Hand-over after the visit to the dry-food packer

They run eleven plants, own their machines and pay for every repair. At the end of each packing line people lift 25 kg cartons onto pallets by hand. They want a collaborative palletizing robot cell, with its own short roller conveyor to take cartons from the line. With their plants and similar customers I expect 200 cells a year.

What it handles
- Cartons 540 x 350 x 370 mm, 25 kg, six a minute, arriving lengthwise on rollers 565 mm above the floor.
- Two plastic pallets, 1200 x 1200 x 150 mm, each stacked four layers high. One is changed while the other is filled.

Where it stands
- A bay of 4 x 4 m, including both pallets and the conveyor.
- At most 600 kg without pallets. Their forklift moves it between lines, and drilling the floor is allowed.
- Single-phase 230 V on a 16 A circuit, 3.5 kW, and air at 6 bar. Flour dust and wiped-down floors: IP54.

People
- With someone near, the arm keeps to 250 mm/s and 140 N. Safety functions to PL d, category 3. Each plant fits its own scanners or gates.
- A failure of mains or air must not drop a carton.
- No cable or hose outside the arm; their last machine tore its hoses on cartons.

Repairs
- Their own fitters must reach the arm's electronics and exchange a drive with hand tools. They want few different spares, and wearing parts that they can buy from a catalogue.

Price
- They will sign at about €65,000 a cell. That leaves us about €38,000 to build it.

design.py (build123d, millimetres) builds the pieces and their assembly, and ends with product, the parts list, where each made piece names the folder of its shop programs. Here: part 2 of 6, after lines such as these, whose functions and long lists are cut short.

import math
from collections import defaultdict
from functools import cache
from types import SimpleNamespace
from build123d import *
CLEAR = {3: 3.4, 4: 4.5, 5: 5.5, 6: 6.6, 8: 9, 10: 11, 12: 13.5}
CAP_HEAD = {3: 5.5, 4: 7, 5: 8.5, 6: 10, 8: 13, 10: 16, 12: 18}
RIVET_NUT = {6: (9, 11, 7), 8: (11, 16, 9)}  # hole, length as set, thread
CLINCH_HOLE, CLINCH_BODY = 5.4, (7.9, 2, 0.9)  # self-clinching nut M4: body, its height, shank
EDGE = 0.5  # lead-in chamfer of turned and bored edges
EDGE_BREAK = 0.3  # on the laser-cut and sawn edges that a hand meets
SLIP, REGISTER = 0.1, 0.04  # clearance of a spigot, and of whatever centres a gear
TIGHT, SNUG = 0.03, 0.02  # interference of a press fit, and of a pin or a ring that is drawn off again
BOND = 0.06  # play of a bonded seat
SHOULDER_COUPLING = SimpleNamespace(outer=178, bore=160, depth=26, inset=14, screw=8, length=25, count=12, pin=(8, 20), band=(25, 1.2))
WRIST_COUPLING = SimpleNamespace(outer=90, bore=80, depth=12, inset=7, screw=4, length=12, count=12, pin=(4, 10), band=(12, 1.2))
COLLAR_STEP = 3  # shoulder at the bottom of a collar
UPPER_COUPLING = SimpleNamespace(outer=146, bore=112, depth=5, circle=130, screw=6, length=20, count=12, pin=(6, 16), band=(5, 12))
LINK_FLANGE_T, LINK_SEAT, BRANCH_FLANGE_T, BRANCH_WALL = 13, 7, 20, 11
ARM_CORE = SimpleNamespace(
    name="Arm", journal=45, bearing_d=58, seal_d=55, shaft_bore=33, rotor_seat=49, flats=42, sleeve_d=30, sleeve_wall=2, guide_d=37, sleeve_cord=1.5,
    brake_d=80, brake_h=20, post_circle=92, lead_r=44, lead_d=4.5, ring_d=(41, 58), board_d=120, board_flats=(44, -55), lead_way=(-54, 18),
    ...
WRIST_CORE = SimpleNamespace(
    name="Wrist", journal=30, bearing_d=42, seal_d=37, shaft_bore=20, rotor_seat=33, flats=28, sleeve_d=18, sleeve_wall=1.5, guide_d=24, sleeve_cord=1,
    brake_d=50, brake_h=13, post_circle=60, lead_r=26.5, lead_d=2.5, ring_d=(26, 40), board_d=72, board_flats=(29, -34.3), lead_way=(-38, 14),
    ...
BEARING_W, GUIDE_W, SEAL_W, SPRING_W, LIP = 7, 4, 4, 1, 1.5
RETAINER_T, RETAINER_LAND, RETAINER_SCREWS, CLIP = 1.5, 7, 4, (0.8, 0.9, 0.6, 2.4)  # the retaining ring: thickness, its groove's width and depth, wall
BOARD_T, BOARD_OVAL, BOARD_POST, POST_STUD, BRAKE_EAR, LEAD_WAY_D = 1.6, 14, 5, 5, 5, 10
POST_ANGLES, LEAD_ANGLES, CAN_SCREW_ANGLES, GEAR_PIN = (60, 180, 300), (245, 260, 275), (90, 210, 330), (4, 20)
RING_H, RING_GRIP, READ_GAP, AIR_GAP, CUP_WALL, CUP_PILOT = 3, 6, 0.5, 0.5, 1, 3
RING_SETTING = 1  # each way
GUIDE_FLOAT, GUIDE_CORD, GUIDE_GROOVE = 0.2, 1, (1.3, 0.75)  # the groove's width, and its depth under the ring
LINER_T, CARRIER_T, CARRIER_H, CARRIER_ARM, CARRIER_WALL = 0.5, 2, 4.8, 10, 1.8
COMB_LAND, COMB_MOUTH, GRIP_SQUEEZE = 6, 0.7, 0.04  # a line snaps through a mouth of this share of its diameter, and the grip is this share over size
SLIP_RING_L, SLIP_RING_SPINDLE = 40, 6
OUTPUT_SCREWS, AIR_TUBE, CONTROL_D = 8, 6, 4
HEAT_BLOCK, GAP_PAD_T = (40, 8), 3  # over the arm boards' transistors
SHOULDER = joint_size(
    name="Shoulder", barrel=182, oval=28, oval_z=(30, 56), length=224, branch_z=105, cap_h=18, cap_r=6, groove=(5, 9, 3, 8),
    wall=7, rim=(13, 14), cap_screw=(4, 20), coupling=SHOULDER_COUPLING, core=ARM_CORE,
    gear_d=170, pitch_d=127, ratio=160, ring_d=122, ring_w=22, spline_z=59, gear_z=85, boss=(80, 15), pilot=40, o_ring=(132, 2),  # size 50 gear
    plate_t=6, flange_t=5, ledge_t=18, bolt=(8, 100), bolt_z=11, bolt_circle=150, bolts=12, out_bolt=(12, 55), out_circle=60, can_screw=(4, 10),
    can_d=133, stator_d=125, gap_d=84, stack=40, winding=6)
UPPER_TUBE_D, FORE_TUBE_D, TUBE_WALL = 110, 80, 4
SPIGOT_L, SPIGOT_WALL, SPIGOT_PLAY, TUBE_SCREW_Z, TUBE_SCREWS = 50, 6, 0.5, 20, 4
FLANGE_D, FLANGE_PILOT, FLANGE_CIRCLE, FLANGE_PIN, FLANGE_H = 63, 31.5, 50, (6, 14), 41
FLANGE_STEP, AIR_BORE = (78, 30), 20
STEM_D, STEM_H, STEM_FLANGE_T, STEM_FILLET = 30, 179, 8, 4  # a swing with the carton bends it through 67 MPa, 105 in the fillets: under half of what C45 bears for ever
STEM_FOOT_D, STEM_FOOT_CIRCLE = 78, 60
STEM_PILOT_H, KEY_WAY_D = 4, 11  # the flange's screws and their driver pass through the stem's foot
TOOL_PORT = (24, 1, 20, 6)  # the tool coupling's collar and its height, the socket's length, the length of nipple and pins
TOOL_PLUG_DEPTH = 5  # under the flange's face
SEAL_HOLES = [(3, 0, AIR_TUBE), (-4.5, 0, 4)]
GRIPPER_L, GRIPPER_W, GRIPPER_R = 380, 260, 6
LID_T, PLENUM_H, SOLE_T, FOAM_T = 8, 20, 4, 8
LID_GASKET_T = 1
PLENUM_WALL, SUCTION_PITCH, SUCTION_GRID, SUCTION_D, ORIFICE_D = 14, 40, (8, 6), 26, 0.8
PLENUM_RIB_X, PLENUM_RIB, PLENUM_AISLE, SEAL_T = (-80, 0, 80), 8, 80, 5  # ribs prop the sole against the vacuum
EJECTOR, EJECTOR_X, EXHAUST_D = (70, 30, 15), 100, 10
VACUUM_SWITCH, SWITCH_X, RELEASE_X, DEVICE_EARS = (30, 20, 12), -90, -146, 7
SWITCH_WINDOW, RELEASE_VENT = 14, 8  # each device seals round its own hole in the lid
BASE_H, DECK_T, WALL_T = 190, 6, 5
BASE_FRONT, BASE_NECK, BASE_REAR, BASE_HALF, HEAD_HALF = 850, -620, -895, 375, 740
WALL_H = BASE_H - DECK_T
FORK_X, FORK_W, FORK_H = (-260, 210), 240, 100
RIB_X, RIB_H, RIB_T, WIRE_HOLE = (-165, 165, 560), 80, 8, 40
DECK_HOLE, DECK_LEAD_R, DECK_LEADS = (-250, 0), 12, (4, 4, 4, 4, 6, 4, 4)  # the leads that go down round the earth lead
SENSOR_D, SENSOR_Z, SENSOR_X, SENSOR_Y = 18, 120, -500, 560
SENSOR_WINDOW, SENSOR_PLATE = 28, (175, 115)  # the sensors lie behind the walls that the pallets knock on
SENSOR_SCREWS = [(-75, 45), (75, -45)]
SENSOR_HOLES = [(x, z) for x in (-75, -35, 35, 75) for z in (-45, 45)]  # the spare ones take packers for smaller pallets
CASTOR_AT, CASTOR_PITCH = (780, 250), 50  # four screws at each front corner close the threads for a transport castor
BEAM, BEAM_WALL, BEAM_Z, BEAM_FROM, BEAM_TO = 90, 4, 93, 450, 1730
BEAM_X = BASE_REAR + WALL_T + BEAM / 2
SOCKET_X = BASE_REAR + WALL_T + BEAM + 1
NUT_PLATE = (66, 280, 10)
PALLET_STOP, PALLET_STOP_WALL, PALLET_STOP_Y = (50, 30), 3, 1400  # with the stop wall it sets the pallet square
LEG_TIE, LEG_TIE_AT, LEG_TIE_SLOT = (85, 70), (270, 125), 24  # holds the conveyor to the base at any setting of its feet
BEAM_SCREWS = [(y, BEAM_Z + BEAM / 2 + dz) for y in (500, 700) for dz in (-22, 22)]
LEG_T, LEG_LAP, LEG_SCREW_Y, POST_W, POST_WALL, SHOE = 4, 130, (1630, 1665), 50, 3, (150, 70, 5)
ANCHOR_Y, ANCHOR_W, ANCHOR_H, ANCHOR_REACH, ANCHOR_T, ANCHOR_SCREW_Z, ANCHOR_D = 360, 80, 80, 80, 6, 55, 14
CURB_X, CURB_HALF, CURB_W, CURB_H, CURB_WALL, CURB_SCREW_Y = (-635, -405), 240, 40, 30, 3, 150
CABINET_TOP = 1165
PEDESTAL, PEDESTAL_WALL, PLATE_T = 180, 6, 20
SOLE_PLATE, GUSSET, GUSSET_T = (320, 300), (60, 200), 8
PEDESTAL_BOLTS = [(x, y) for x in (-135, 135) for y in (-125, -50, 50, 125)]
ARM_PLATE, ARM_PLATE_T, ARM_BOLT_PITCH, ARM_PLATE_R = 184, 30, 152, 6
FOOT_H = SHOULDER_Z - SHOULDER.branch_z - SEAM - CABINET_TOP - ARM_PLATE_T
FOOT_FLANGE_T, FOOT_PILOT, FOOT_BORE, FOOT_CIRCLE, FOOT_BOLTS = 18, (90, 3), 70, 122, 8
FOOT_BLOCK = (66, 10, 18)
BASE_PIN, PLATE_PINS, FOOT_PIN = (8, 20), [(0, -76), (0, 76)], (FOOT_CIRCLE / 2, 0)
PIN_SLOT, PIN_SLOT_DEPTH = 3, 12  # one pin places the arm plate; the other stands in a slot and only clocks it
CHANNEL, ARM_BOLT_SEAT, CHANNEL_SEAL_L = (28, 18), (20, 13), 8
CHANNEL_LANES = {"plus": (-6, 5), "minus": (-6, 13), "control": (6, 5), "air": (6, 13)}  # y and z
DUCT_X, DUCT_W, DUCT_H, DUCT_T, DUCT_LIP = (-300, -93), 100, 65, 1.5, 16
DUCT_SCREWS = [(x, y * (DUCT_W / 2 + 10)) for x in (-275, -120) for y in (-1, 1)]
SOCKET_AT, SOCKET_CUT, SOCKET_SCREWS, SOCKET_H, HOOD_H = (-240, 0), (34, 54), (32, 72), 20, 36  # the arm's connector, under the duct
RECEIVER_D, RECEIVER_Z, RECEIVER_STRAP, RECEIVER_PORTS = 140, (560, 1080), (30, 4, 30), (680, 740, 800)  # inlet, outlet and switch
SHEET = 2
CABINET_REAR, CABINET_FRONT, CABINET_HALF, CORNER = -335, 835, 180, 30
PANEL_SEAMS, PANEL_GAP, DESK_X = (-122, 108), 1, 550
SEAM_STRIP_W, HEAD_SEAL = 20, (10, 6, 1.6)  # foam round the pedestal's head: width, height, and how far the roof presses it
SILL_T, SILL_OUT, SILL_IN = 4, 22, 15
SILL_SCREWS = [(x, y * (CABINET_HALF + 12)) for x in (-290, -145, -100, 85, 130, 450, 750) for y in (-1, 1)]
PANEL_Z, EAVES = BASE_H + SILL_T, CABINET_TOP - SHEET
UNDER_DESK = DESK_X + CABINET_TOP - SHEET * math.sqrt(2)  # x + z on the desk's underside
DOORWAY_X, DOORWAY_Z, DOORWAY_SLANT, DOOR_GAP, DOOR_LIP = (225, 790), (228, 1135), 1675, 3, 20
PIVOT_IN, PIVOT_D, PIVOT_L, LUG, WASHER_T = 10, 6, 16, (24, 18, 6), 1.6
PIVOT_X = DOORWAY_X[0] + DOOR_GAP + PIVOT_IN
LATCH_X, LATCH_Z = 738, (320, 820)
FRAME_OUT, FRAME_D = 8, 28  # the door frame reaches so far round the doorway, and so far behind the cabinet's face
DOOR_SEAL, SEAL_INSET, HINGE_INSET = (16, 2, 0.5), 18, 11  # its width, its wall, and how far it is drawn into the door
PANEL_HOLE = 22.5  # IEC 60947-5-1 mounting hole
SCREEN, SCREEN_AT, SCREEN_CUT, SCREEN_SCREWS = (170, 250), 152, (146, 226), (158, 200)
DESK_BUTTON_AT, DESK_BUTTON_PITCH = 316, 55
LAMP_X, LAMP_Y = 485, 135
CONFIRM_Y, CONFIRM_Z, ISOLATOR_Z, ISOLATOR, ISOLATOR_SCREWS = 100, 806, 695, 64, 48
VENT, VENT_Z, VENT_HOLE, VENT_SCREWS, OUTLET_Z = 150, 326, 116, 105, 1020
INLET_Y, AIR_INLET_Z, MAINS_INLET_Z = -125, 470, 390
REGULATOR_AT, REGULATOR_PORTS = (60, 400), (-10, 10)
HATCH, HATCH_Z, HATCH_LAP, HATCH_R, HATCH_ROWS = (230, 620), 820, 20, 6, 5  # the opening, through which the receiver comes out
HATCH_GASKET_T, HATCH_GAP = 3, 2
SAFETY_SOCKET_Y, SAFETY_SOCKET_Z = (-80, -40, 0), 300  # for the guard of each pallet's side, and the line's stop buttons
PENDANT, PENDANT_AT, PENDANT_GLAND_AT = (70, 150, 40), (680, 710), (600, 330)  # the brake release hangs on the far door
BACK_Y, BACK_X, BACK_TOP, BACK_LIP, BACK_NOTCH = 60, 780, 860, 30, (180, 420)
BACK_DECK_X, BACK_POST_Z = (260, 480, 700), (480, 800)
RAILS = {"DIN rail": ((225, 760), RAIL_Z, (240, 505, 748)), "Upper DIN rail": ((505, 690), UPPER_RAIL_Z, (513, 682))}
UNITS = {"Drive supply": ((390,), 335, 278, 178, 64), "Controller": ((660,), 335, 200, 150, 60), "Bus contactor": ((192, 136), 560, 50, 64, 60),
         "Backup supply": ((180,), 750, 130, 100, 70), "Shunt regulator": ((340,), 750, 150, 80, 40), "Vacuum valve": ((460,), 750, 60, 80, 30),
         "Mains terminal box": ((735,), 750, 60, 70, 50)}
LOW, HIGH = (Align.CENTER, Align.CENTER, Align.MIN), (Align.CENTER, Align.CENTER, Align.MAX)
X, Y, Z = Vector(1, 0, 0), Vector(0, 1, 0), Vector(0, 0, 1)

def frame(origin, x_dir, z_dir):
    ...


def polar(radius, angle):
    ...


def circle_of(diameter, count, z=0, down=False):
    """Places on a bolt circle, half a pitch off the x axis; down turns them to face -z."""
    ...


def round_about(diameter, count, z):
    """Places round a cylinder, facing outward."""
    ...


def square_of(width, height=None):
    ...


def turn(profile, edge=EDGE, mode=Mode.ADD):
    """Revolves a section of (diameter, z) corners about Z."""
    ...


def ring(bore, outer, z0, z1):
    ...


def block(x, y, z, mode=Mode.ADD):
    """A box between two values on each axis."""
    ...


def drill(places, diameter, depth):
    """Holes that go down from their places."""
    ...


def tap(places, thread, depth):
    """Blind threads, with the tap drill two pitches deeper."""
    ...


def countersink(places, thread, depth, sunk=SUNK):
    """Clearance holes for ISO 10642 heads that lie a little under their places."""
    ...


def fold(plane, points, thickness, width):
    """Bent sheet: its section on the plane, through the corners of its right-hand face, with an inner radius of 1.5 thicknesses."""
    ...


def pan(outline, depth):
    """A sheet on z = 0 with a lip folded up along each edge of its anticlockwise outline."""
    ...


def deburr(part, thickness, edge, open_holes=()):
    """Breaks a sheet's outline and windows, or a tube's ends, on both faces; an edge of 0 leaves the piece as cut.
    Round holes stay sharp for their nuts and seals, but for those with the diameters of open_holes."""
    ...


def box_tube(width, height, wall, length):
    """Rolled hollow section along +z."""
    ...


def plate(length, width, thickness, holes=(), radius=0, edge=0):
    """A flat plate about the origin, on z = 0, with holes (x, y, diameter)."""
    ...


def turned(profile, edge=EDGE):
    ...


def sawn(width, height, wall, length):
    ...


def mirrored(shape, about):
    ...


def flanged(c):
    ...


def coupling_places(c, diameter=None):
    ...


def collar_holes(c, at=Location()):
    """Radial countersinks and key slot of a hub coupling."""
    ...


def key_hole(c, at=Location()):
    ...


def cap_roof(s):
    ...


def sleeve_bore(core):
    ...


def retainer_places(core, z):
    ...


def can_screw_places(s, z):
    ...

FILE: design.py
def retainer(core):
    """Clamps the front bearing's outer ring, so that it takes the gear's thrust both ways."""
    with BuildPart() as part:
        turn(ring(core.bearing_d - 4, core.bearing_d + 2 * RETAINER_LAND, 0, RETAINER_T), 0)
        drill(retainer_places(core, RETAINER_T), 3.2, RETAINER_T)
    return part.part


def retaining_ring(core):
    thick, _, deep, wall_t = CLIP
    return turned(ring(core.journal - 2 * deep, core.journal + 2 * (wall_t - deep), -thick, 0), 0)


def post_places(core, z):
    return [(*polar(core.post_circle / 2, angle), z) for angle in POST_ANGLES]


def motor_can_profile(s):
    core, shoulder, lip, flange = s.core, s.stack_z + s.stack, s.rear_z + BEARING_W + SPRING_W, s.gear_d - 0.5
    return [(s.stator_d, s.flange_z), (flange, s.flange_z), (flange, s.ledge_z), (s.can_d, s.ledge_z), (s.can_d, s.can_z),
            (core.bearing_d - 5, s.can_z), (core.bearing_d - 5, lip), (core.bearing_d, lip), (core.bearing_d, s.rear_z),
            (s.stator_d - 3, s.rear_z), (s.stator_d - 3, shoulder), (s.stator_d, shoulder)]


def motor_can(s):
    with BuildPart() as part:
        turn(motor_can_profile(s))
        drill(circle_of(s.bolt_circle, s.bolts, s.ledge_z), CLEAR[s.bolt[0]], s.flange_t)
        countersink(can_screw_places(s, s.ledge_z), s.can_screw[0], s.flange_t)
        drill([(s.bolt_circle / 2, 0, s.ledge_z)], GEAR_PIN[0] + 0.2, s.flange_t)
        tap(post_places(s.core, s.can_z), 3, POST_STUD + 1.5)
        drill([(*polar(s.core.lead_r, angle), s.can_z) for angle in LEAD_ANGLES], s.core.lead_d + 0.6, s.can_z - s.rear_z)
    return part.part


def stator(s):
    outer, coil, inner, top = s.stator_d - BOND, s.stator_d - 5, s.gap_d + 4, s.stack_z + s.stack
    return turned([(inner, s.stator_z), (coil, s.stator_z), (coil, s.stack_z), (outer, s.stack_z), (outer, top), (coil, top), (coil, top + s.winding),
                   (inner, top + s.winding), (inner, top), (s.gap_d, top), (s.gap_d, s.stack_z), (inner, s.stack_z)])


def rotor(s):
    return turned(ring(s.core.rotor_seat, s.gap_d - 2 * AIR_GAP, s.stack_z, s.stack_z + s.stack))


def brake_hub_span(core):
    """Above the motor can."""
    return 2, core.brake_h - RING_GRIP


def shaft_seats(s):
    """Diameter and span of each step of the rotor shaft, from the wave generator to the encoder."""
    core, top, (brake_low, brake_high) = s.core, s.stack_z + s.stack, brake_hub_span(s.core)
    steps = [(core.journal - 2 + TIGHT, s.gear_z - 1), (core.journal, s.retainer_z), (core.rotor_seat - BOND, top), (core.rotor_seat + 2, top + 2),
             (core.journal + 3, s.rear_z), (core.journal, s.can_z + brake_low), (core.journal - 0.5 - REGISTER, s.can_z + brake_high), (core.flats - 0.5 - BOND, s.shaft_z)]
    return [(d, z0, z1) for (d, z1), z0 in zip(steps, [s.spline_z + 1] + [z for _, z in steps])]


def rotor_shaft_profile(s):
    """Its ends are bored for the sleeve's seal and for the guide bearing, which is bonded in with play and so keeps its own."""
    core, outside = s.core, [(d, z) for d, z0, z1 in shaft_seats(s) for z in (z0, z1)]
    seal, guide = s.spline_z + 1 + SEAL_W, s.shaft_z - GUIDE_W
    return [*outside, (core.guide_d + SNUG, s.shaft_z), (core.guide_d + SNUG, guide), (core.shaft_bore, guide), (core.shaft_bore, seal), (core.guide_d, seal), (core.guide_d, s.spline_z + 1)]


def clip_groove(s):
    """Root diameter and span."""
    return s.core.journal - 2 * CLIP[2], s.front_z - CLIP[1], s.front_z


def rotor_shaft(s):
    core, (root, low, high) = s.core, clip_groove(s)
    with BuildPart() as part:
        turn(rotor_shaft_profile(s), 0.3)
        turn(ring(root, core.journal, low, high), 0, Mode.SUBTRACT)
        for side in (-1, 1):
            block((side * (core.flats - REGISTER) / 2, side * core.journal), (-core.journal, core.journal), (s.can_z + brake_hub_span(core)[0], s.shaft_z), Mode.SUBTRACT)
    return part.part


def ball_track(bore, outer, width, play=0):
    """The row of balls, drawn as a ridge on the inner ring."""
    root, ridge = bore + 0.33 * (outer - bore) + play, bore + 0.62 * (outer - bore) + play
    return [(root, 0), (root, 0.3 * width), (ridge, 0.38 * width), (ridge, 0.62 * width), (root, 0.7 * width), (root, width)]


def bearing_inner_ring(bore, outer, width):
    return turned([(bore, 0), *ball_track(bore, outer, width), (bore, width)], 0.3)


def bearing_outer_ring(bore, outer, width):
    return turned([(outer, 0), (outer, width), *ball_track(bore, outer, width, 0.1)[::-1]], 0.3)


def rotor_bearing(core):
    return core.journal, core.bearing_d, BEARING_W


def guide_bearing(core):
    return core.sleeve_d, core.guide_d, GUIDE_W


def wave_spring(core):
    """A plain ring of the spring's working height"""
    return turned(ring(core.bearing_d - 6, core.bearing_d - 1, 0, SPRING_W), 0)


def ears(core, z0, z1):
    """Three lugs that sit under the posts."""
    with BuildSketch(Plane.XY.offset(z0)) as outline:
        with PolarLocations(core.post_circle / 2 - 6, len(POST_ANGLES), POST_ANGLES[0]):
            SlotCenterToCenter(12, 8)
    extrude(outline.sketch, z1 - z0)
    drill(post_places(core, z1), 3.2, z1 - z0)


def brake_disc_profile(core, play=0):
    hub_d, disc_d, low = core.journal + 5 + 2 * play, core.brake_d - 6 + 2 * play, 4 - play
    return [(hub_d, low), (disc_d, low), (disc_d, 6 + play), (hub_d, 6 + play)]


def brake_body(core):
    with BuildPart() as part:
        ears(core, 0, BRAKE_EAR)
        Cylinder(core.brake_d / 2, core.brake_h, align=LOW)
        turn([(0, 0), (core.journal + 5.4, 0), *brake_disc_profile(core, 0.2), (core.journal + 5.4, core.brake_h), (0, core.brake_h)], 0, Mode.SUBTRACT)
    return part.part


def brake_disc(core):
    """Its hub slides onto the shaft's two flats, and the disc floats on the hub."""
    low, high = brake_hub_span(core)
    with BuildPart() as part:
        turn([(0, low), (core.journal + 5, low), *brake_disc_profile(core), (core.journal + 5, high), (0, high)], 0.3)
        with BuildSketch():
            Circle((core.journal - 0.5) / 2)
            Rectangle(core.flats, core.journal, mode=Mode.INTERSECT)
        extrude(amount=high, mode=Mode.SUBTRACT)
    return part.part


def encoder_reader(core):
    """One board reads both rings, each with two heads that face each other: they check one another, and their mean cancels run-out."""
    with BuildPart() as part:
        Cylinder(core.ring_d[1] / 2 + 1, BOARD_T, align=LOW)
        with BuildSketch():
            with PolarLocations(core.post_circle / 4, len(POST_ANGLES), POST_ANGLES[0]):
                SlotCenterToCenter(core.post_circle / 2, 7)
        extrude(amount=BOARD_T)
        drill(post_places(core, BOARD_T), 3.2, BOARD_T)
        Hole(core.sleeve_d / 2 + 1)
    return part.part


def motor_ring(core):
    """z = 0 is the reader's face. It is bonded on the rotor shaft's end and rises round the output ring."""
    (inner, outer), bore, hub_d, end = core.ring_d, core.flats - 0.5, core.journal + 4, RING_SETTING - BRAKE_EAR
    return turned([(bore, end - RING_GRIP), (hub_d, end - RING_GRIP), (hub_d, -READ_GAP - RING_H), (outer, -READ_GAP - RING_H), (outer, -READ_GAP),
                   (inner + 3, -READ_GAP), (inner + 3, end), (bore, end)], 0.3)


def output_ring(core):
    return turned(ring(core.sleeve_d - GUIDE_FLOAT, core.ring_d[0], -READ_GAP - RING_H, -READ_GAP), 0.3)


def grip_seat(core):
    return core.sleeve_d + 1


def harness_carrier(core):
    """Lies round the posts under the board. Its collar holds the lines at the sleeve's mouth and its comb at the board's edge, so that no twist reaches a lug or plug."""
    xs, ys = zip(*core.drops.values())
    reach, sizes = max(map(math.hypot, xs, ys)) + CARRIER_WALL, line_sizes(core)
    across = (min(ys) - COMB_LAND, max(ys) + COMB_LAND)
    with BuildPart() as part:
        block((0, reach), across, (0, CARRIER_T))
        block((core.board_flats[0] - 1, reach), across, (0, CARRIER_H))
        Cylinder(reach, CARRIER_H, align=LOW, mode=Mode.INTERSECT)
        with BuildSketch():
            with PolarLocations(core.post_circle / 4, len(POST_ANGLES), POST_ANGLES[0]):
                SlotCenterToCenter(core.post_circle / 2, CARRIER_ARM)
        extrude(amount=CARRIER_T)
        Cylinder(grip_seat(core) / 2 + CARRIER_WALL, CARRIER_H, align=LOW)
        drill([(0, 0, CARRIER_H)], grip_seat(core), CARRIER_H)
        with Locations((0, 0, CARRIER_H)):
            Cone(grip_seat(core) / 2, grip_seat(core) / 2 + EDGE, EDGE, align=HIGH, mode=Mode.SUBTRACT)
        drill(post_places(core, CARRIER_T), CLEAR[6], CARRIER_T)
        for line, (x, y) in core.drops.items():
            drill([(x, y, CARRIER_H)], sizes[line], CARRIER_H)
            with Locations(frame((x, y, 0), (x, y, 0), Z)):
                Box(COMB_LAND, COMB_MOUTH * sizes[line], CARRIER_H, align=(Align.MIN, Align.CENTER, Align.MIN), mode=Mode.SUBTRACT)
    return part.part


def harness_grip(s):
    """Slit to each hole, and squeezed onto its four lines by the carrier's collar; the slits are left off"""
    sizes = line_sizes(ARM_CORE if s is SHOULDER else WRIST_CORE)
    with BuildPart() as part:
        turn(ring(0, grip_seat(s.core) * (1 + GRIP_SQUEEZE), 0, CARRIER_H))
        for line, (x, y) in s.core.lanes.items():
            drill([(x, y, CARRIER_H)], sizes[line], CARRIER_H)
    return part.part


def slip_ring():
    """Turns with the last axis, in the mouth of its sleeve, which is z = 0."""
    outer, rim, bore = sleeve_bore(WRIST_CORE) - SLIP, WRIST_CORE.sleeve_d - 1, SLIP_RING_SPINDLE + SLIP
    return turned([(0, -SLIP_RING_L), (outer, -SLIP_RING_L), (outer, 0), (rim, 0), (rim, 1), (bore, 1), (bore, 4 - SLIP_RING_L), (0, 4 - SLIP_RING_L)], 0.3)


def slip_ring_spindle():
    """Stands still; the carrier holds its head, and floats with it."""
    head, low = grip_seat(WRIST_CORE) - 3 * SLIP, 1 + SLIP
    return turned([(0, 4 + SLIP - SLIP_RING_L), (SLIP_RING_SPINDLE, 4 + SLIP - SLIP_RING_L), (SLIP_RING_SPINDLE, low), (head, low), (head, low + CARRIER_H), (0, low + CARRIER_H)], 0.3)


def cap_ceiling(s):
    return s.length - cap_roof(s)


HEAT_BLOCK_L = cap_ceiling(SHOULDER) - SHOULDER.board_z - BOARD_T - GAP_PAD_T


def make_heat_block():
    """Hangs from the cap and leads the transistors' heat into it."""
    return plate(*HEAT_BLOCK, HEAT_BLOCK_L)


def driver_board(core):
    """The harness drops past its flat toward the branch, the motor's leads rise past the other, and all sockets face the cap."""
    right, low = core.board_flats
    with BuildPart() as part:
        with BuildSketch():
            with Locations((-BOARD_OVAL / 2, 0)):
                SlotCenterToCenter(BOARD_OVAL, core.board_d)
            with Locations((right, low)):
                Rectangle(2 * core.board_d, 2 * core.board_d, align=(Align.MAX, Align.MIN), mode=Mode.INTERSECT)
            Circle(core.sleeve_d / 2 + 1.5, mode=Mode.SUBTRACT)
            with Locations(core.lead_way):
                Circle(LEAD_WAY_D / 2, mode=Mode.SUBTRACT)
        extrude(amount=BOARD_T)
        drill(post_places(core, BOARD_T), 3.2, BOARD_T)
    return part.part


def phase_terminals(core):
    return [(core.bridge[0] + k * core.phase_pitch, core.phase_y) for k in (-1, 0, 1)]


# ================================================================ Links, foot and tool

def fitting_profile(c, tube, neck):
    spigot = tube - 2 * TUBE_WALL - SPIGOT_PLAY
    bore, rim, end = tube - 2 * TUBE_WALL - 2 * SPIGOT_WALL - 2 * (c is UPPER_COUPLING), c.bore - SLIP, 0.5 - c.depth
    flange = [(c.outer, LINK_FLANGE_T), (tube + 6, LINK_FLANGE_T + 3)] if flanged(c) else []
    return [(bore, end), (rim, end), (rim, 0), (c.outer, 0), *flange, (tube + 5, neck), (spigot, neck), (spigot, neck + SPIGOT_L), (bore, neck + SPIGOT_L)]


def fitting(c, tube, neck):
    with BuildPart() as part:
        turn(fitting_profile(c, tube, neck))
        if flanged(c):
            drill(circle_of(c.circle, c.count, neck), CAP_HEAD[c.screw] + 0.5, neck - LINK_SEAT)
            drill(circle_of(c.circle, c.count, LINK_SEAT), CLEAR[c.screw], LINK_SEAT)
            drill([Pos(c.circle / 2, 0) * Rot(180, 0, 0)], c.pin[0] - SNUG, c.pin[1] / 2 + 1)
        else:
            drill(coupling_places(c, c.bore), c.screw, c.depth)
            key_hole(c)
        drill(round_about(tube - 2 * TUBE_WALL, TUBE_SCREWS, neck + TUBE_SCREW_Z), 4, SPIGOT_WALL + 3)
    return part.part


def tube_screw_places(diameter, length):
    return [place for z in (TUBE_SCREW_Z, length - TUBE_SCREW_Z) for place in round_about(diameter, TUBE_SCREWS, z)]


def link_tube(diameter, length):
    with BuildPart() as part:
        turn(ring(diameter - 2 * TUBE_WALL, diameter, 0, length), 0)
        countersink(tube_screw_places(diameter, length), 4, TUBE_WALL + 1)
    return part.part


def foot_profile():
    c, (pilot, high), floor = SHOULDER_COUPLING, FOOT_PILOT, FOOT_FLANGE_T - FOOT_H
    return [(FOOT_BORE, -FOOT_H - high), (pilot - SLIP, -FOOT_H - high), (pilot - SLIP, -FOOT_H), (c.outer, -FOOT_H), (c.outer, 0), (c.bore, 0),
            (c.bore, -c.depth), (c.bore - 2 * COLLAR_STEP, -c.depth), (c.bore - 2 * COLLAR_STEP, floor), (FOOT_BORE, floor)]


FOOT_FLAT = ARM_PLATE / 2 - FOOT_BLOCK[1] - 0.5


def make_foot():
    c, floor = SHOULDER_COUPLING, FOOT_FLANGE_T - FOOT_H
    with BuildPart() as part:
        turn(foot_profile())
        collar_holes(c)
        drill(circle_of(FOOT_CIRCLE, FOOT_BOLTS, floor), CLEAR[12], FOOT_FLANGE_T)
        drill([(*FOOT_PIN, floor)], BASE_PIN[0] + SNUG, FOOT_FLANGE_T)
        for side in (-1, 1):
            block((-c.outer / 2, c.outer / 2), (side * FOOT_FLAT, side * c.outer), (-FOOT_H, FOOT_BLOCK[2] + 0.5 - FOOT_H), Mode.SUBTRACT)
    return part.part


def make_foot_block():
    """Stands along z, the way it is sawn."""
    return plate(FOOT_BLOCK[1], FOOT_BLOCK[2], FOOT_BLOCK[0])


def channel_seal():
    """Closes the cable way round its four lines; z runs along the way."""
    (wide, high), sizes = CHANNEL, line_sizes(ARM_CORE)
    return plate(wide + 1.6, high + 1.6, CHANNEL_SEAL_L, [(y, z - high / 2, sizes[line]) for line, (y, z) in CHANNEL_LANES.items()])


def line_sizes(core):
    return {"plus": core.power_d, "minus": core.power_d, "control": CONTROL_D, "air": AIR_TUBE}


def make_arm_plate():
    corners = [(x, y, ARM_PLATE_T) for x, y in square_of(ARM_BOLT_PITCH)]
    with BuildPart() as part:
        with BuildSketch():
            RectangleRounded(ARM_PLATE, ARM_PLATE, ARM_PLATE_R)
            Circle(FOOT_BORE / 2, mode=Mode.SUBTRACT)
        extrude(amount=ARM_PLATE_T)
        deburr(part, ARM_PLATE_T, EDGE_BREAK)
        drill([(0, 0, ARM_PLATE_T)], FOOT_PILOT[0], FOOT_PILOT[1] + 1)
        block((-ARM_PLATE, 0), (-CHANNEL[0] / 2, CHANNEL[0] / 2), (0, CHANNEL[1]), Mode.SUBTRACT)  # cable way
        drill(corners, *ARM_BOLT_SEAT)
        drill(corners, CLEAR[12], ARM_PLATE_T)
        drill(circle_of(FOOT_CIRCLE, FOOT_BOLTS, ARM_PLATE_T), 12, ARM_PLATE_T)
        drill([(*FOOT_PIN, ARM_PLATE_T)], BASE_PIN[0] - SNUG, ARM_PLATE_T)
        drill([(*PLATE_PINS[0], ARM_PLATE_T)], BASE_PIN[0] + SNUG, ARM_PLATE_T)
        with BuildSketch(), Locations(PLATE_PINS[1]):
            SlotCenterToCenter(PIN_SLOT, BASE_PIN[0] + SNUG, 90)
        extrude(amount=PIN_SLOT_DEPTH, mode=Mode.SUBTRACT)
    return part.part


def tool_flange_profile():
    c, (step, low) = WRIST_COUPLING, FLANGE_STEP
    return [(FLANGE_PILOT, -FLANGE_H), (FLANGE_D, -FLANGE_H), (FLANGE_D, -low), (step, -low), (step, -c.depth - 4), (c.outer, -c.depth - 4), (c.outer, 0),
            (c.bore, 0), (c.bore, -c.depth), (AIR_BORE, -c.depth), (AIR_BORE, 6 - FLANGE_H), (FLANGE_PILOT, 6 - FLANGE_H)]


def make_tool_flange():
    c = WRIST_COUPLING
    with BuildPart() as part:
        turn(tool_flange_profile())
        collar_holes(c)
        tap(circle_of(FLANGE_CIRCLE, 4, -FLANGE_H, down=True), 6, 14)
        drill([Pos(FLANGE_CIRCLE / 2, 0, -FLANGE_H) * Rot(180, 0, 0)], FLANGE_PIN[0], 8)
    return part.part


def tool_socket():
    """In the flange's bore; z = 0 is the flange's face."""
    (collar_d, high, length, reach), low = TOOL_PORT, STEM_PILOT_H + TOOL_PORT[1]
    with BuildPart() as part:
        turn([(0, low), (collar_d, low), (collar_d, low + high), (AIR_BORE - SLIP, low + high), (AIR_BORE - SLIP, low + length), (0, low + length)], 0.3)
        for x, y, diameter in SEAL_HOLES:
            drill([Pos(x, y, low) * Rot(180, 0, 0)], diameter + SLIP, reach + 0.5)
    return part.part


def tool_plug():
    """In the stem's head; air and signals connect as the stem is screwed on."""
    (collar_d, high, _, reach), floor, top = TOOL_PORT, -TOOL_PLUG_DEPTH, STEM_PILOT_H + TOOL_PORT[1] - SLIP
    with BuildPart() as part:
        turn([(0, floor), (AIR_BORE - SLIP, floor), (AIR_BORE - SLIP, STEM_PILOT_H), (collar_d, STEM_PILOT_H), (collar_d, top), (0, top)], 0.3)
        for x, y, diameter in SEAL_HOLES:
            with Locations((x, y, top)):
                Cylinder(diameter / 2, reach, align=LOW)
    return part.part


def stem_foot_screws():
    return [polar(STEM_FOOT_CIRCLE / 2, angle) for angle in range(0, 360, 90)]


def make_stem():
    """Turned in one piece with both its flanges; it stands on its foot."""
    pilot, neck, top = FLANGE_PILOT - SLIP, STEM_H - STEM_FLANGE_T, STEM_H + STEM_PILOT_H
    with BuildPart() as part:
        turn([(AIR_BORE, 0), (STEM_FOOT_D, 0), (STEM_FOOT_D, STEM_FLANGE_T), (STEM_D, STEM_FLANGE_T), (STEM_D, neck), (FLANGE_D, neck),
              (FLANGE_D, STEM_H), (pilot, STEM_H), (pilot, top), (AIR_BORE, top)])
        fillet(part.edges().filter_by(GeomType.CIRCLE).filter_by(lambda edge: math.isclose(edge.radius, STEM_D / 2)), STEM_FILLET)
        drill(circle_of(FLANGE_CIRCLE, 4, STEM_H), CLEAR[6], STEM_FLANGE_T)
        drill([(FLANGE_CIRCLE / 2, 0, STEM_H)], FLANGE_PIN[0] - SNUG, STEM_FLANGE_T)
        drill([(x, y, STEM_FLANGE_T) for x, y in stem_foot_screws()], 6, STEM_FLANGE_T)
        drill(circle_of(FLANGE_CIRCLE, 4, STEM_FLANGE_T), KEY_WAY_D, STEM_FLANGE_T)
    return part.part


def lid_seal():
    with BuildPart() as part:
        turn(ring(0, AIR_BORE + 1.4, -SEAL_T, SEAL_T))
        for x, y, diameter in SEAL_HOLES:
            drill([(x, y, SEAL_T)], diameter, 2 * SEAL_T)
    return part.part


def gripper_screws():
    x, y = (GRIPPER_L - PLENUM_WALL) / 2, (GRIPPER_W - PLENUM_WALL) / 2
    return [(k * (x - 15) / 1.5, side * y) for k in (-1.5, -0.5, 0.5, 1.5) for side in (-1, 1)] + [(-x, 0), (x, 0)]


def suction_holes():
    return [(place.position.X, place.position.Y) for place in GridLocations(SUCTION_PITCH, SUCTION_PITCH, *SUCTION_GRID).local_locations]


def ear_places(x, body):
    return [(x + side * (body[0] / 2 + DEVICE_EARS / 2 + 1), 0) for side in (-1, 1)]


GRIPPER_DEVICES = {"Vacuum ejector": (EJECTOR_X, EJECTOR, EXHAUST_D), "Vacuum switch": (SWITCH_X, VACUUM_SWITCH, SWITCH_WINDOW),
                   "Release valve": (RELEASE_X, VACUUM_SWITCH, RELEASE_VENT)}


def make_gripper_lid(edge=EDGE_BREAK):
    holes = [(0, 0, AIR_BORE)] + [(x, y, CLEAR[6]) for x, y in stem_foot_screws()]
    for middle, size, port in GRIPPER_DEVICES.values():
        holes += [(middle, 0, port)] + [(x, y, 3) for x, y in ear_places(middle, size)]
    with BuildPart() as part:
        add(plate(GRIPPER_L - 2, GRIPPER_W - 2, LID_T, holes, GRIPPER_R))
        countersink([(x, y, LID_T) for x, y in gripper_screws()], 4, LID_T, 0)
        deburr(part, LID_T, edge, (EXHAUST_D, SWITCH_WINDOW, RELEASE_VENT))
    return part.part


def plenum_walls():
    with BuildSketch() as outline:
        RectangleRounded(GRIPPER_L, GRIPPER_W, GRIPPER_R)
        RectangleRounded(GRIPPER_L - 2 * PLENUM_WALL, GRIPPER_W - 2 * PLENUM_WALL, 10, mode=Mode.SUBTRACT)
        with Locations(*[(x, side * (GRIPPER_W + PLENUM_AISLE) / 4) for x in PLENUM_RIB_X for side in (-1, 1)]):
            Rectangle(PLENUM_RIB, (GRIPPER_W - PLENUM_AISLE) / 2)
    return outline.sketch


def make_gripper_frame():
    with BuildPart() as part:
        extrude(plenum_walls(), PLENUM_H)
        tap([(x, y, PLENUM_H) for x, y in gripper_screws()], 4, 10)
    return part.part


def make_lid_gasket():
    with BuildPart() as part:
        extrude(plenum_walls(), LID_GASKET_T)
        drill([(x, y, LID_GASKET_T) for x, y in gripper_screws()], CLEAR[4], LID_GASKET_T)
    return part.part


def make_gripper_sole():
    """The orifices hold the leak of the holes that a small carton leaves open under what the ejector draws."""
    return plate(GRIPPER_L, GRIPPER_W, SOLE_T, [(x, y, ORIFICE_D) for x, y in suction_holes()], GRIPPER_R)


def make_suction_pad():
    return plate(GRIPPER_L, GRIPPER_W, FOAM_T, [(x, y, SUCTION_D) for x, y in suction_holes()], GRIPPER_R)


def eared_device(body, hole):
    """A small bought unit on z = 0 with a screw lug at each end."""
    with BuildPart() as part:
        Box(*body, align=LOW)
        fillet(part.edges().filter_by(Axis.Z), 2)
        Box(body[0] + 2 * DEVICE_EARS + 4, 10, 3, align=LOW)
        drill([(x, y, 3) for x, y in ear_places(0, body)], hole, 3)
    return part.part


# ================================================================ Base, beams and pedestal

def curb_screws():
    return [(x, side * CURB_SCREW_Y) for x in (CURB_X[0] + CURB_W / 2, CURB_X[1] - CURB_W / 2) for side in (-1, 1)]


def back_deck_screws():
    return [(x, BACK_Y + BACK_LIP - 10) for x in BACK_DECK_X]


def castor_screws():
    return [(CASTOR_AT[0] + x, side * CASTOR_AT[1] + y) for side in (-1, 1) for x, y in square_of(CASTOR_PITCH)]


def make_deck(edge=EDGE_BREAK):
    half = [(BASE_FRONT, BASE_HALF), (BASE_NECK, BASE_HALF), (BASE_NECK, HEAD_HALF), (BASE_REAR, HEAD_HALF)]
    holes = [([DECK_HOLE], WIRE_HOLE), (PEDESTAL_BOLTS, CLEAR[12]), (SILL_SCREWS, RIVET_NUT[8][0]), (back_deck_screws() + castor_screws(), 6), (curb_screws(), CLEAR[6])]
    with BuildPart() as part:
        with BuildSketch():
            Polygon(*half, *[(x, -y) for x, y in reversed(half)], align=None)
            for places, diameter in holes:
                with Locations(*places):
                    Circle(diameter / 2, mode=Mode.SUBTRACT)
        extrude(amount=DECK_T)
        deburr(part, DECK_T, edge)
    return part.part


def wall(start, end, edge, holes=(), forks=()):
    """An upright plate of the base, drawn flat: x along it, y up from the floor."""
    with BuildPart() as part:
        with BuildSketch():
            with Locations((start, 0)):
                Rectangle(end - start, WALL_H, align=Align.MIN)
            for x in forks:
                with Locations((x, 0)):
                    RectangleRounded(FORK_W, 2 * FORK_H, WALL_T, mode=Mode.SUBTRACT)
            for x, y, d in holes:
                with Locations((x, y)):
                    Circle(d / 2, mode=Mode.SUBTRACT)
        extrude(amount=WALL_T)
        deburr(part, WALL_T, edge, (SENSOR_WINDOW, CLEAR[6]))
    return part.part


def sensor_holes(middle):
    return [(middle, SENSOR_Z, SENSOR_WINDOW)] + [(middle + x, SENSOR_Z + z, CLEAR[6]) for x, z in SENSOR_HOLES]


def make_side_wall(edge=EDGE_BREAK):
    return wall(BASE_NECK, BASE_FRONT, edge, sensor_holes(SENSOR_X), FORK_X)


def make_front_wall(edge=EDGE_BREAK):
    return wall(WALL_T - BASE_HALF, BASE_HALF - WALL_T, edge)


def make_stop_wall(edge=EDGE_BREAK):
    return wall(BASE_HALF - WALL_T, HEAD_HALF, edge, sensor_holes(SENSOR_Y))


def make_sensor_plate():
    return plate(*SENSOR_PLATE, WALL_T, [(0, 0, SENSOR_D + 0.5)] + [(x, y, 6) for x, y in SENSOR_SCREWS], 3)


def make_end_wall(edge=EDGE_BREAK):
    return wall(SOCKET_X + WALL_T, BASE_NECK - WALL_T, edge)

def make_socket_wall(edge=EDGE_BREAK):
    return wall(-HEAD_HALF, HEAD_HALF, edge, [(0, SENSOR_Z, WIRE_HOLE)])


def anchor_screws(side):
    return [(side * ANCHOR_Y + dy, ANCHOR_SCREW_Z) for dy in (-ANCHOR_W / 4, ANCHOR_W / 4)]


def tie_screw(side):
    return side * LEG_TIE_AT[0], LEG_TIE_AT[1]


def make_rear_wall(edge=EDGE_BREAK):
    beams = [(side * y, z, CLEAR[10]) for side in (-1, 1) for y, z in BEAM_SCREWS]
    anchors = [(y, z, RIVET_NUT[8][0]) for side in (-1, 1) for y, z in [*anchor_screws(side), tie_screw(side)]]
    return wall(-HEAD_HALF, HEAD_HALF, edge, [(0, SENSOR_Z, WIRE_HOLE), *beams, *anchors])


def make_rib(edge=EDGE_BREAK):
    return plate(2 * (BASE_HALF - WALL_T), RIB_H, RIB_T, edge=edge)


def make_bolt_pad(edge=EDGE_BREAK):
    blank = plate(*SOLE_PLATE, PLATE_T, [(x, y, 12) for x, y in PEDESTAL_BOLTS], 10)
    with BuildPart() as part:
        add(blank)
        deburr(part, PLATE_T, edge, (12,))
    return part.part


def make_anchor_bracket():
    with BuildPart() as part:
        fold(Plane.XZ.offset(-ANCHOR_W / 2), [(-ANCHOR_REACH, 0), (0, 0), (0, ANCHOR_H)], ANCHOR_T, ANCHOR_W)
        drill([frame((0, y - ANCHOR_Y, z), Y, X) for y, z in anchor_screws(1)], CLEAR[8], ANCHOR_T)
        drill([(25 - ANCHOR_REACH, 0, ANCHOR_T)], ANCHOR_D, ANCHOR_T)
    return part.part


def make_left_beam(edge=EDGE_BREAK):
    """Along z from its inner end; x and y lie as the cell's x and z."""
    with BuildPart() as part:
        box_tube(BEAM, BEAM, BEAM_WALL, BEAM_TO - BEAM_FROM)
        drill([frame((-BEAM / 2, z - BEAM_Z - BEAM / 2, y - BEAM_FROM), Z, -X) for y, z in BEAM_SCREWS], CLEAR[10], BEAM_WALL)
        drill([frame((0, BEAM / 2, y - BEAM_FROM), Z, Y) for y in LEG_SCREW_Y], RIVET_NUT[8][0], BEAM_WALL)
        deburr(part, BEAM_WALL, edge)
    return part.part


def make_right_beam(edge=EDGE_BREAK):
    return mirrored(make_left_beam(edge), Plane.YZ)


def make_pallet_stop():
    return sawn(*PALLET_STOP, PALLET_STOP_WALL, BASE_NECK - BEAM_X - BEAM / 2)


def make_nut_plate():
    return plate(*NUT_PLATE, [(z - BEAM_Z - BEAM / 2, y - BEAM_FROM - NUT_PLATE[1] / 2, 10) for y, z in BEAM_SCREWS], 3)


def make_beam_leg():
    """Hooks over the beam's end, which lies at y = 0."""
    top = BEAM_Z + BEAM + LEG_T
    with BuildPart() as part:
        fold(Plane.YZ.offset(-BEAM / 2), [(LEG_LAP, top), (-2.5 * LEG_T, top), (-2.5 * LEG_T, SHOE[2])], LEG_T, BEAM)
        drill([(0, BEAM_TO - y, top) for y in LEG_SCREW_Y], CLEAR[8], LEG_T)
    return part.part


def make_beam_post():
    return sawn(BEAM, POST_W, POST_WALL, BEAM_Z - SHOE[2])


def make_beam_shoe():
    return plate(*SHOE, [(-SHOE[0] / 2 + 22, 0, ANCHOR_D), (25, 0, 10)], 4)


CURB_LONG, CURB_SHORT = 2 * (CURB_HALF - CURB_W), CURB_X[1] - CURB_X[0]


def make_curb_bar():
    with BuildPart() as part:
        box_tube(CURB_W, CURB_H, CURB_WALL, CURB_LONG)
        drill([frame((0, -CURB_H / 2, CURB_LONG / 2 + side * CURB_SCREW_Y), Z, -Y) for side in (-1, 1)], RIVET_NUT[6][0], CURB_WALL)
    return part.part


def make_curb_end():
    with BuildPart() as part:
        Box(CURB_W, CURB_H, CURB_SHORT)
    return part.part


PEDESTAL_L = CABINET_TOP - BASE_H - 2 * PLATE_T


def receiver_screws(out):
    return [frame((-PEDESTAL / 2 - out, 0, z), Y, -X) for z in (RECEIVER_Z[0] - RECEIVER_STRAP[2], RECEIVER_Z[1] + RECEIVER_STRAP[2])]


def make_pedestal_tube():
    with BuildPart() as part:
        box_tube(PEDESTAL, PEDESTAL, PEDESTAL_WALL, PEDESTAL_L)
        drill([frame((PEDESTAL / 2, BACK_Y - BACK_LIP + 12, z - BASE_H - PLATE_T), Y, X) for z in BACK_POST_Z], 6, PEDESTAL_WALL)
        drill([Pos(0, 0, -BASE_H - PLATE_T) * at for at in receiver_screws(0)], 6, PEDESTAL_WALL)
    return part.part


def make_pedestal_sole(edge=EDGE_BREAK):
    return plate(*SOLE_PLATE, PLATE_T, [(0, 0, 100)] + [(x, y, CLEAR[12]) for x, y in PEDESTAL_BOLTS], 10, edge)


def make_pedestal_head(edge=EDGE_BREAK):
    holes = [(x, y, 12) for x, y in square_of(ARM_BOLT_PITCH)] + [(x, y, BASE_PIN[0] - SNUG) for x, y in PLATE_PINS]
    return plate(ARM_PLATE + 10, ARM_PLATE + 10, PLATE_T, holes, 10, edge)


def head_seal():
    """Foam strip round the pedestal's head; its top is z = 0."""
    wide, high, _ = HEAD_SEAL
    with BuildPart() as part:
        with BuildSketch():
            RectangleRounded(ARM_PLATE + 10 + 2 * wide, ARM_PLATE + 10 + 2 * wide, 10 + wide)
            RectangleRounded(ARM_PLATE + 10, ARM_PLATE + 10, 10, mode=Mode.SUBTRACT)
        extrude(amount=-high)
    return part.part


def make_gusset():
    wide, high = GUSSET
    with BuildPart() as part:
        with BuildSketch():
            Polygon((10, 0), (wide, 0), (wide, 15), (15, high), (0, high), (0, 10), align=None)
        extrude(amount=GUSSET_T / 2, both=True)
    return part.part


def make_cable_duct():
    (rear, front), half, t = DUCT_X, DUCT_W / 2, DUCT_T
    with BuildPart() as part:
        fold(Plane.YZ.offset(rear + 2.5 * t), [(half + DUCT_LIP + 4, t), (half, t), (half, DUCT_H), (-half, DUCT_H), (-half, t), (-half - DUCT_LIP - 4, t)], t, front - rear - 2.5 * t)
        fold(Plane.XZ.offset(3 * t - half), [(rear + 10, DUCT_H), (rear, DUCT_H), (rear, 0.5)], t, DUCT_W - 6 * t)
        drill([(x, y, t) for x, y in DUCT_SCREWS], CLEAR[4], t)
    return part.part


# ================================================================ Cabinet

def cabinet_plan(grow):
    """The cabinet's outline from above, grown all round, but by 2 at most at the front."""
    rear, front, half, corner = CABINET_REAR - grow, CABINET_FRONT + min(grow, 2), CABINET_HALF + grow, CORNER
    side = [(front, half - corner), (front - corner, half), (rear + corner, half), (rear, half - corner)]
    return side + [(x, -y) for x, y in reversed(side)]


def make_sill(edge=EDGE_BREAK):
    with BuildPart() as part:
        with BuildSketch():
            Polygon(*cabinet_plan(SILL_OUT), align=None)
            Polygon(*cabinet_plan(-SILL_IN), align=None, mode=Mode.SUBTRACT)
            with Locations(*SILL_SCREWS):
                Circle(CLEAR[8] / 2, mode=Mode.SUBTRACT)
        extrude(amount=SILL_T)
        deburr(part, SILL_T, edge)
    return part.part


def on_rear(y, z):
    return frame((CABINET_REAR, y, z), -Y, -X)


def on_front(y, z):
    return frame((CABINET_FRONT, y, z), Y, X)


DESK = frame((DESK_X, 0, CABINET_TOP), (1, 0, -1), (1, 0, 1))


def vent_screws(at):
    return [at * Pos(x, y) for x, y in square_of(VENT_SCREWS)]


def regulator_screws():
    return [on_rear(*REGULATOR_AT) * Pos(side * 28, 0) for side in (-1, 1)]


def vent_holes(at):
    drill([at], VENT_HOLE, SHEET)
    drill(vent_screws(at), CLINCH_HOLE, SHEET)


def hatch_screws():
    wide, high = (side + HATCH_LAP for side in HATCH)
    sides = GridLocations(wide, high / (HATCH_ROWS - 1), 2, HATCH_ROWS).local_locations
    return [(place.position.X, place.position.Y) for place in sides] + [(0, -high / 2), (0, high / 2)]


def hatch_blank(thickness):
    return plate(*(side + 2 * HATCH_LAP for side in HATCH), thickness, [(x, y, CLEAR[4]) for x, y in hatch_screws()], HATCH_R)


HATCH_VENT = Pos(0, OUTLET_Z - HATCH_Z, SHEET)


def make_service_hatch(edge=EDGE_BREAK):
    blank = hatch_blank(SHEET)
    with BuildPart() as part:
        add(blank)
        vent_holes(HATCH_VENT)
        deburr(part, SHEET, edge)
    return part.part


def hatch_gasket():
    """Four lengths of foam strip from the roll, drawn as one frame"""
    blank, opening = hatch_blank(HATCH_GASKET_T), plate(*HATCH, HATCH_GASKET_T, radius=HATCH_R)
    with BuildPart() as part:
        add(blank)
        add(opening, mode=Mode.SUBTRACT)
    return part.part


def hatch_nuts():
    return [on_rear(0, HATCH_Z) * Pos(x, y) for x, y in hatch_screws()]


def safety_sockets():
    return [on_rear(y, SAFETY_SOCKET_Z) for y in SAFETY_SOCKET_Y]


def make_rear_cover(edge=EDGE_BREAK):
    half = [(PANEL_SEAMS[0], CABINET_HALF), (CABINET_REAR + CORNER, CABINET_HALF), (CABINET_REAR, CABINET_HALF - CORNER)]
    with BuildPart() as part:
        fold(Plane.XY.offset(PANEL_Z), half + [(x, -y) for x, y in reversed(half)], SHEET, EAVES - PANEL_Z)
        drill([on_rear(INLET_Y, z) for z in (AIR_INLET_Z, MAINS_INLET_Z)], PANEL_HOLE, SHEET)
        drill(safety_sockets(), PANEL_HOLE, SHEET)
        with BuildSketch(Plane(on_rear(0, HATCH_Z))):
            RectangleRounded(*HATCH, HATCH_R)
        extrude(amount=-SHEET, mode=Mode.SUBTRACT)
        drill(hatch_nuts() + regulator_screws(), CLINCH_HOLE, SHEET)
        drill([on_rear(*REGULATOR_AT) * Pos(x, 0) for x in REGULATOR_PORTS], 12, SHEET)
        deburr(part, SHEET, edge)
    return part.part


def make_middle_panel(edge=EDGE_BREAK):
    return plate(PANEL_SEAMS[1] - PANEL_SEAMS[0] - 2 * PANEL_GAP, EAVES - PANEL_Z, SHEET, edge=edge)


def make_seam_strip():
    return plate(SEAM_STRIP_W, EAVES - PANEL_Z, SHEET)


def doorway(inset, more_at_hinge=0):
    (left, right), (low, high), slant = DOORWAY_X, DOORWAY_Z, DOORWAY_SLANT - inset * math.sqrt(2)
    left, right, low, high = left + inset + more_at_hinge, right - inset, low + inset, high - inset
    return [(left, low), (right, low), (right, slant - right), (slant - high, high), (left, high)]


def make_side_panel(edge=EDGE_BREAK):
    """Drawn flat: x as in the cell, y up from the floor."""
    front = CABINET_FRONT - CORNER - 1
    with BuildPart() as part:
        with BuildSketch() as outline:
            Polygon((PANEL_SEAMS[1], PANEL_Z), (front, PANEL_Z), (front, UNDER_DESK - front), (UNDER_DESK - EAVES, EAVES), (PANEL_SEAMS[1], EAVES), align=None)
            fillet(outline.vertices().sort_by_distance((DESK_X, EAVES))[0], 3 * SHEET)
            Polygon(*doorway(0), align=None, mode=Mode.SUBTRACT)
        extrude(amount=SHEET)
        deburr(part, SHEET, edge)
    return part.part


def desk_buttons():
    return [DESK * Pos(DESK_BUTTON_AT, k * DESK_BUTTON_PITCH) for k in range(-2, 3)]


def make_front_panel(edge=EDGE_BREAK):
    top, wing = UNDER_DESK - CABINET_FRONT, CORNER - 0.4
    root, tip = 3 * math.sqrt(2), wing * math.sqrt(2)
    half = [(CABINET_FRONT - 3, CABINET_HALF - CORNER + 3), (CABINET_FRONT, CABINET_HALF - CORNER)]
    with BuildPart() as part:
        fold(Plane.XY.offset(PANEL_Z), [(x, -y) for x, y in half] + half[::-1], SHEET, top - PANEL_Z)
        for side in (-1, 1):
            with BuildSketch(Plane((CABINET_FRONT, side * (CABINET_HALF - CORNER), 0), (-1, side, 0), (side, 1, 0))):
                Polygon((root, PANEL_Z), (tip, PANEL_Z), (tip, top + wing), (root, top), align=None)
            extrude(amount=SHEET, dir=(-1, -side, 0))
        drill([on_front(side * CONFIRM_Y, CONFIRM_Z) for side in (-1, 1)], PANEL_HOLE, SHEET)
        drill([on_front(0, ISOLATOR_Z)], 14, SHEET)
        drill([on_front(y, ISOLATOR_Z + z) for y, z in square_of(ISOLATOR_SCREWS)], CLEAR[4], SHEET)
        vent_holes(on_front(0, VENT_Z))
        deburr(part, SHEET, edge)
    return part.part


def socket_screws():
    return [(SOCKET_AT[0] + x, SOCKET_AT[1] + y) for x, y in square_of(*SOCKET_SCREWS)]


def make_roof(edge=EDGE_BREAK):
    run, screen = CABINET_FRONT - DESK_X + 2, DESK * Pos(SCREEN_AT, 0)
    with BuildPart() as part:
        fold(Plane.XZ.offset(-CABINET_HALF), [(DESK_X + run, CABINET_TOP - run), (DESK_X, CABINET_TOP), (CABINET_REAR, CABINET_TOP)], SHEET, 2 * CABINET_HALF)
        for at, length in ((frame((CABINET_REAR, 0, CABINET_TOP), -X, Z), CORNER), (DESK * Pos(run * math.sqrt(2), 0), CORNER * math.sqrt(2))):
            with BuildSketch(Plane(at)):
                for side in (-1, 1):
                    Polygon(*[(0, side * (CABINET_HALF - CORNER)), (0, side * CABINET_HALF), (-length, side * CABINET_HALF)][::side], align=None)
            extrude(amount=-SHEET, mode=Mode.SUBTRACT)
        with Locations((0, 0, CABINET_TOP)):
            Box(ARM_PLATE + 12, ARM_PLATE + 12, SHEET, align=HIGH, mode=Mode.SUBTRACT)
        with Locations(screen):
            Box(*SCREEN_CUT, SHEET, align=HIGH, mode=Mode.SUBTRACT)
        drill([screen * Pos(x, y) for x, y in square_of(*SCREEN_SCREWS)], CLEAR[4], SHEET)
        drill(desk_buttons() + [Pos(LAMP_X, side * LAMP_Y, CABINET_TOP) for side in (-1, 1)], PANEL_HOLE, SHEET)
        with Locations((*SOCKET_AT, CABINET_TOP)):
            Box(*SOCKET_CUT, SHEET, align=HIGH, mode=Mode.SUBTRACT)
        drill([(x, y, CABINET_TOP) for x, y in DUCT_SCREWS + socket_screws()], CLINCH_HOLE, SHEET)
        deburr(part, SHEET, edge)
    return part.part


def pivot_holes(inset, z):
    """In the lowest and the highest lip of a pan."""
    low, high = DOORWAY_Z[0] + inset, DOORWAY_Z[1] - inset
    drill([frame((PIVOT_X, low, z), X, -Y), frame((PIVOT_X, high, z), X, Y)], PIVOT_D + 0.3, SHEET)


def door_leaf(*more_holes):
    """Drawn flat: x as in the cell, y up from the floor; its outer face lies on z = 0."""
    with BuildPart() as part:
        pan(doorway(DOOR_GAP), DOOR_LIP)
        drill([(x, z, SHEET) for x, z in [*((LATCH_X, z) for z in LATCH_Z), *more_holes]], PANEL_HOLE, SHEET)
        pivot_holes(DOOR_GAP, PIVOT_IN)
    return part.part


def make_right_door():
    return door_leaf(PENDANT_GLAND_AT)


def make_left_door():
    return mirrored(door_leaf(), Plane.XY)


def make_left_door_frame():
    """A tray behind the doorway that carries the seal; its corners are welded shut with its seam"""
    with BuildPart() as part:
        pan(doorway(-FRAME_OUT), FRAME_D - SHEET)
        with BuildSketch():
            Polygon(*doorway(SEAL_INSET + DOOR_SEAL[0] + 2, HINGE_INSET), align=None)
        extrude(amount=SHEET, mode=Mode.SUBTRACT)
        pivot_holes(-FRAME_OUT, FRAME_D - PIVOT_IN)
    return part.part


def make_right_door_frame():
    return mirrored(make_left_door_frame(), Plane.XY)


DOOR_SEAL_H = FRAME_D - 2 * SHEET + DOOR_SEAL[2]


def door_seal():
    """A hollow profile, drawn square and nearly as it is squeezed"""
    wide, wall_t, _ = DOOR_SEAL
    with BuildPart() as part:
        for skin, mode in ((0, Mode.ADD), (wall_t, Mode.SUBTRACT)):
            with BuildSketch(Plane.XY.offset(skin)):
                Polygon(*doorway(SEAL_INSET + skin, HINGE_INSET), align=None)
                Polygon(*doorway(SEAL_INSET + wide - skin, HINGE_INSET), align=None, mode=Mode.SUBTRACT)
            extrude(amount=DOOR_SEAL_H - 2 * skin, mode=mode)
    return part.part


def make_pivot_lug():
    return plate(*LUG, [(0, LUG[1] / 2 - PIVOT_IN + SHEET, PIVOT_D - SNUG)])


def unit_screws(name):
    along, z, width, height, _ = UNITS[name]
    return [(x + dx, z + dz) for x in along for dx, dz in square_of(width - 20, height + 14)]


def backplate_screws():
    screws = [place for name in UNITS for place in unit_screws(name)] + [(x, z) for _, z, along in RAILS.values() for x in along]
    return [frame((x, BACK_Y, z), X, -Y) for x, z in screws]
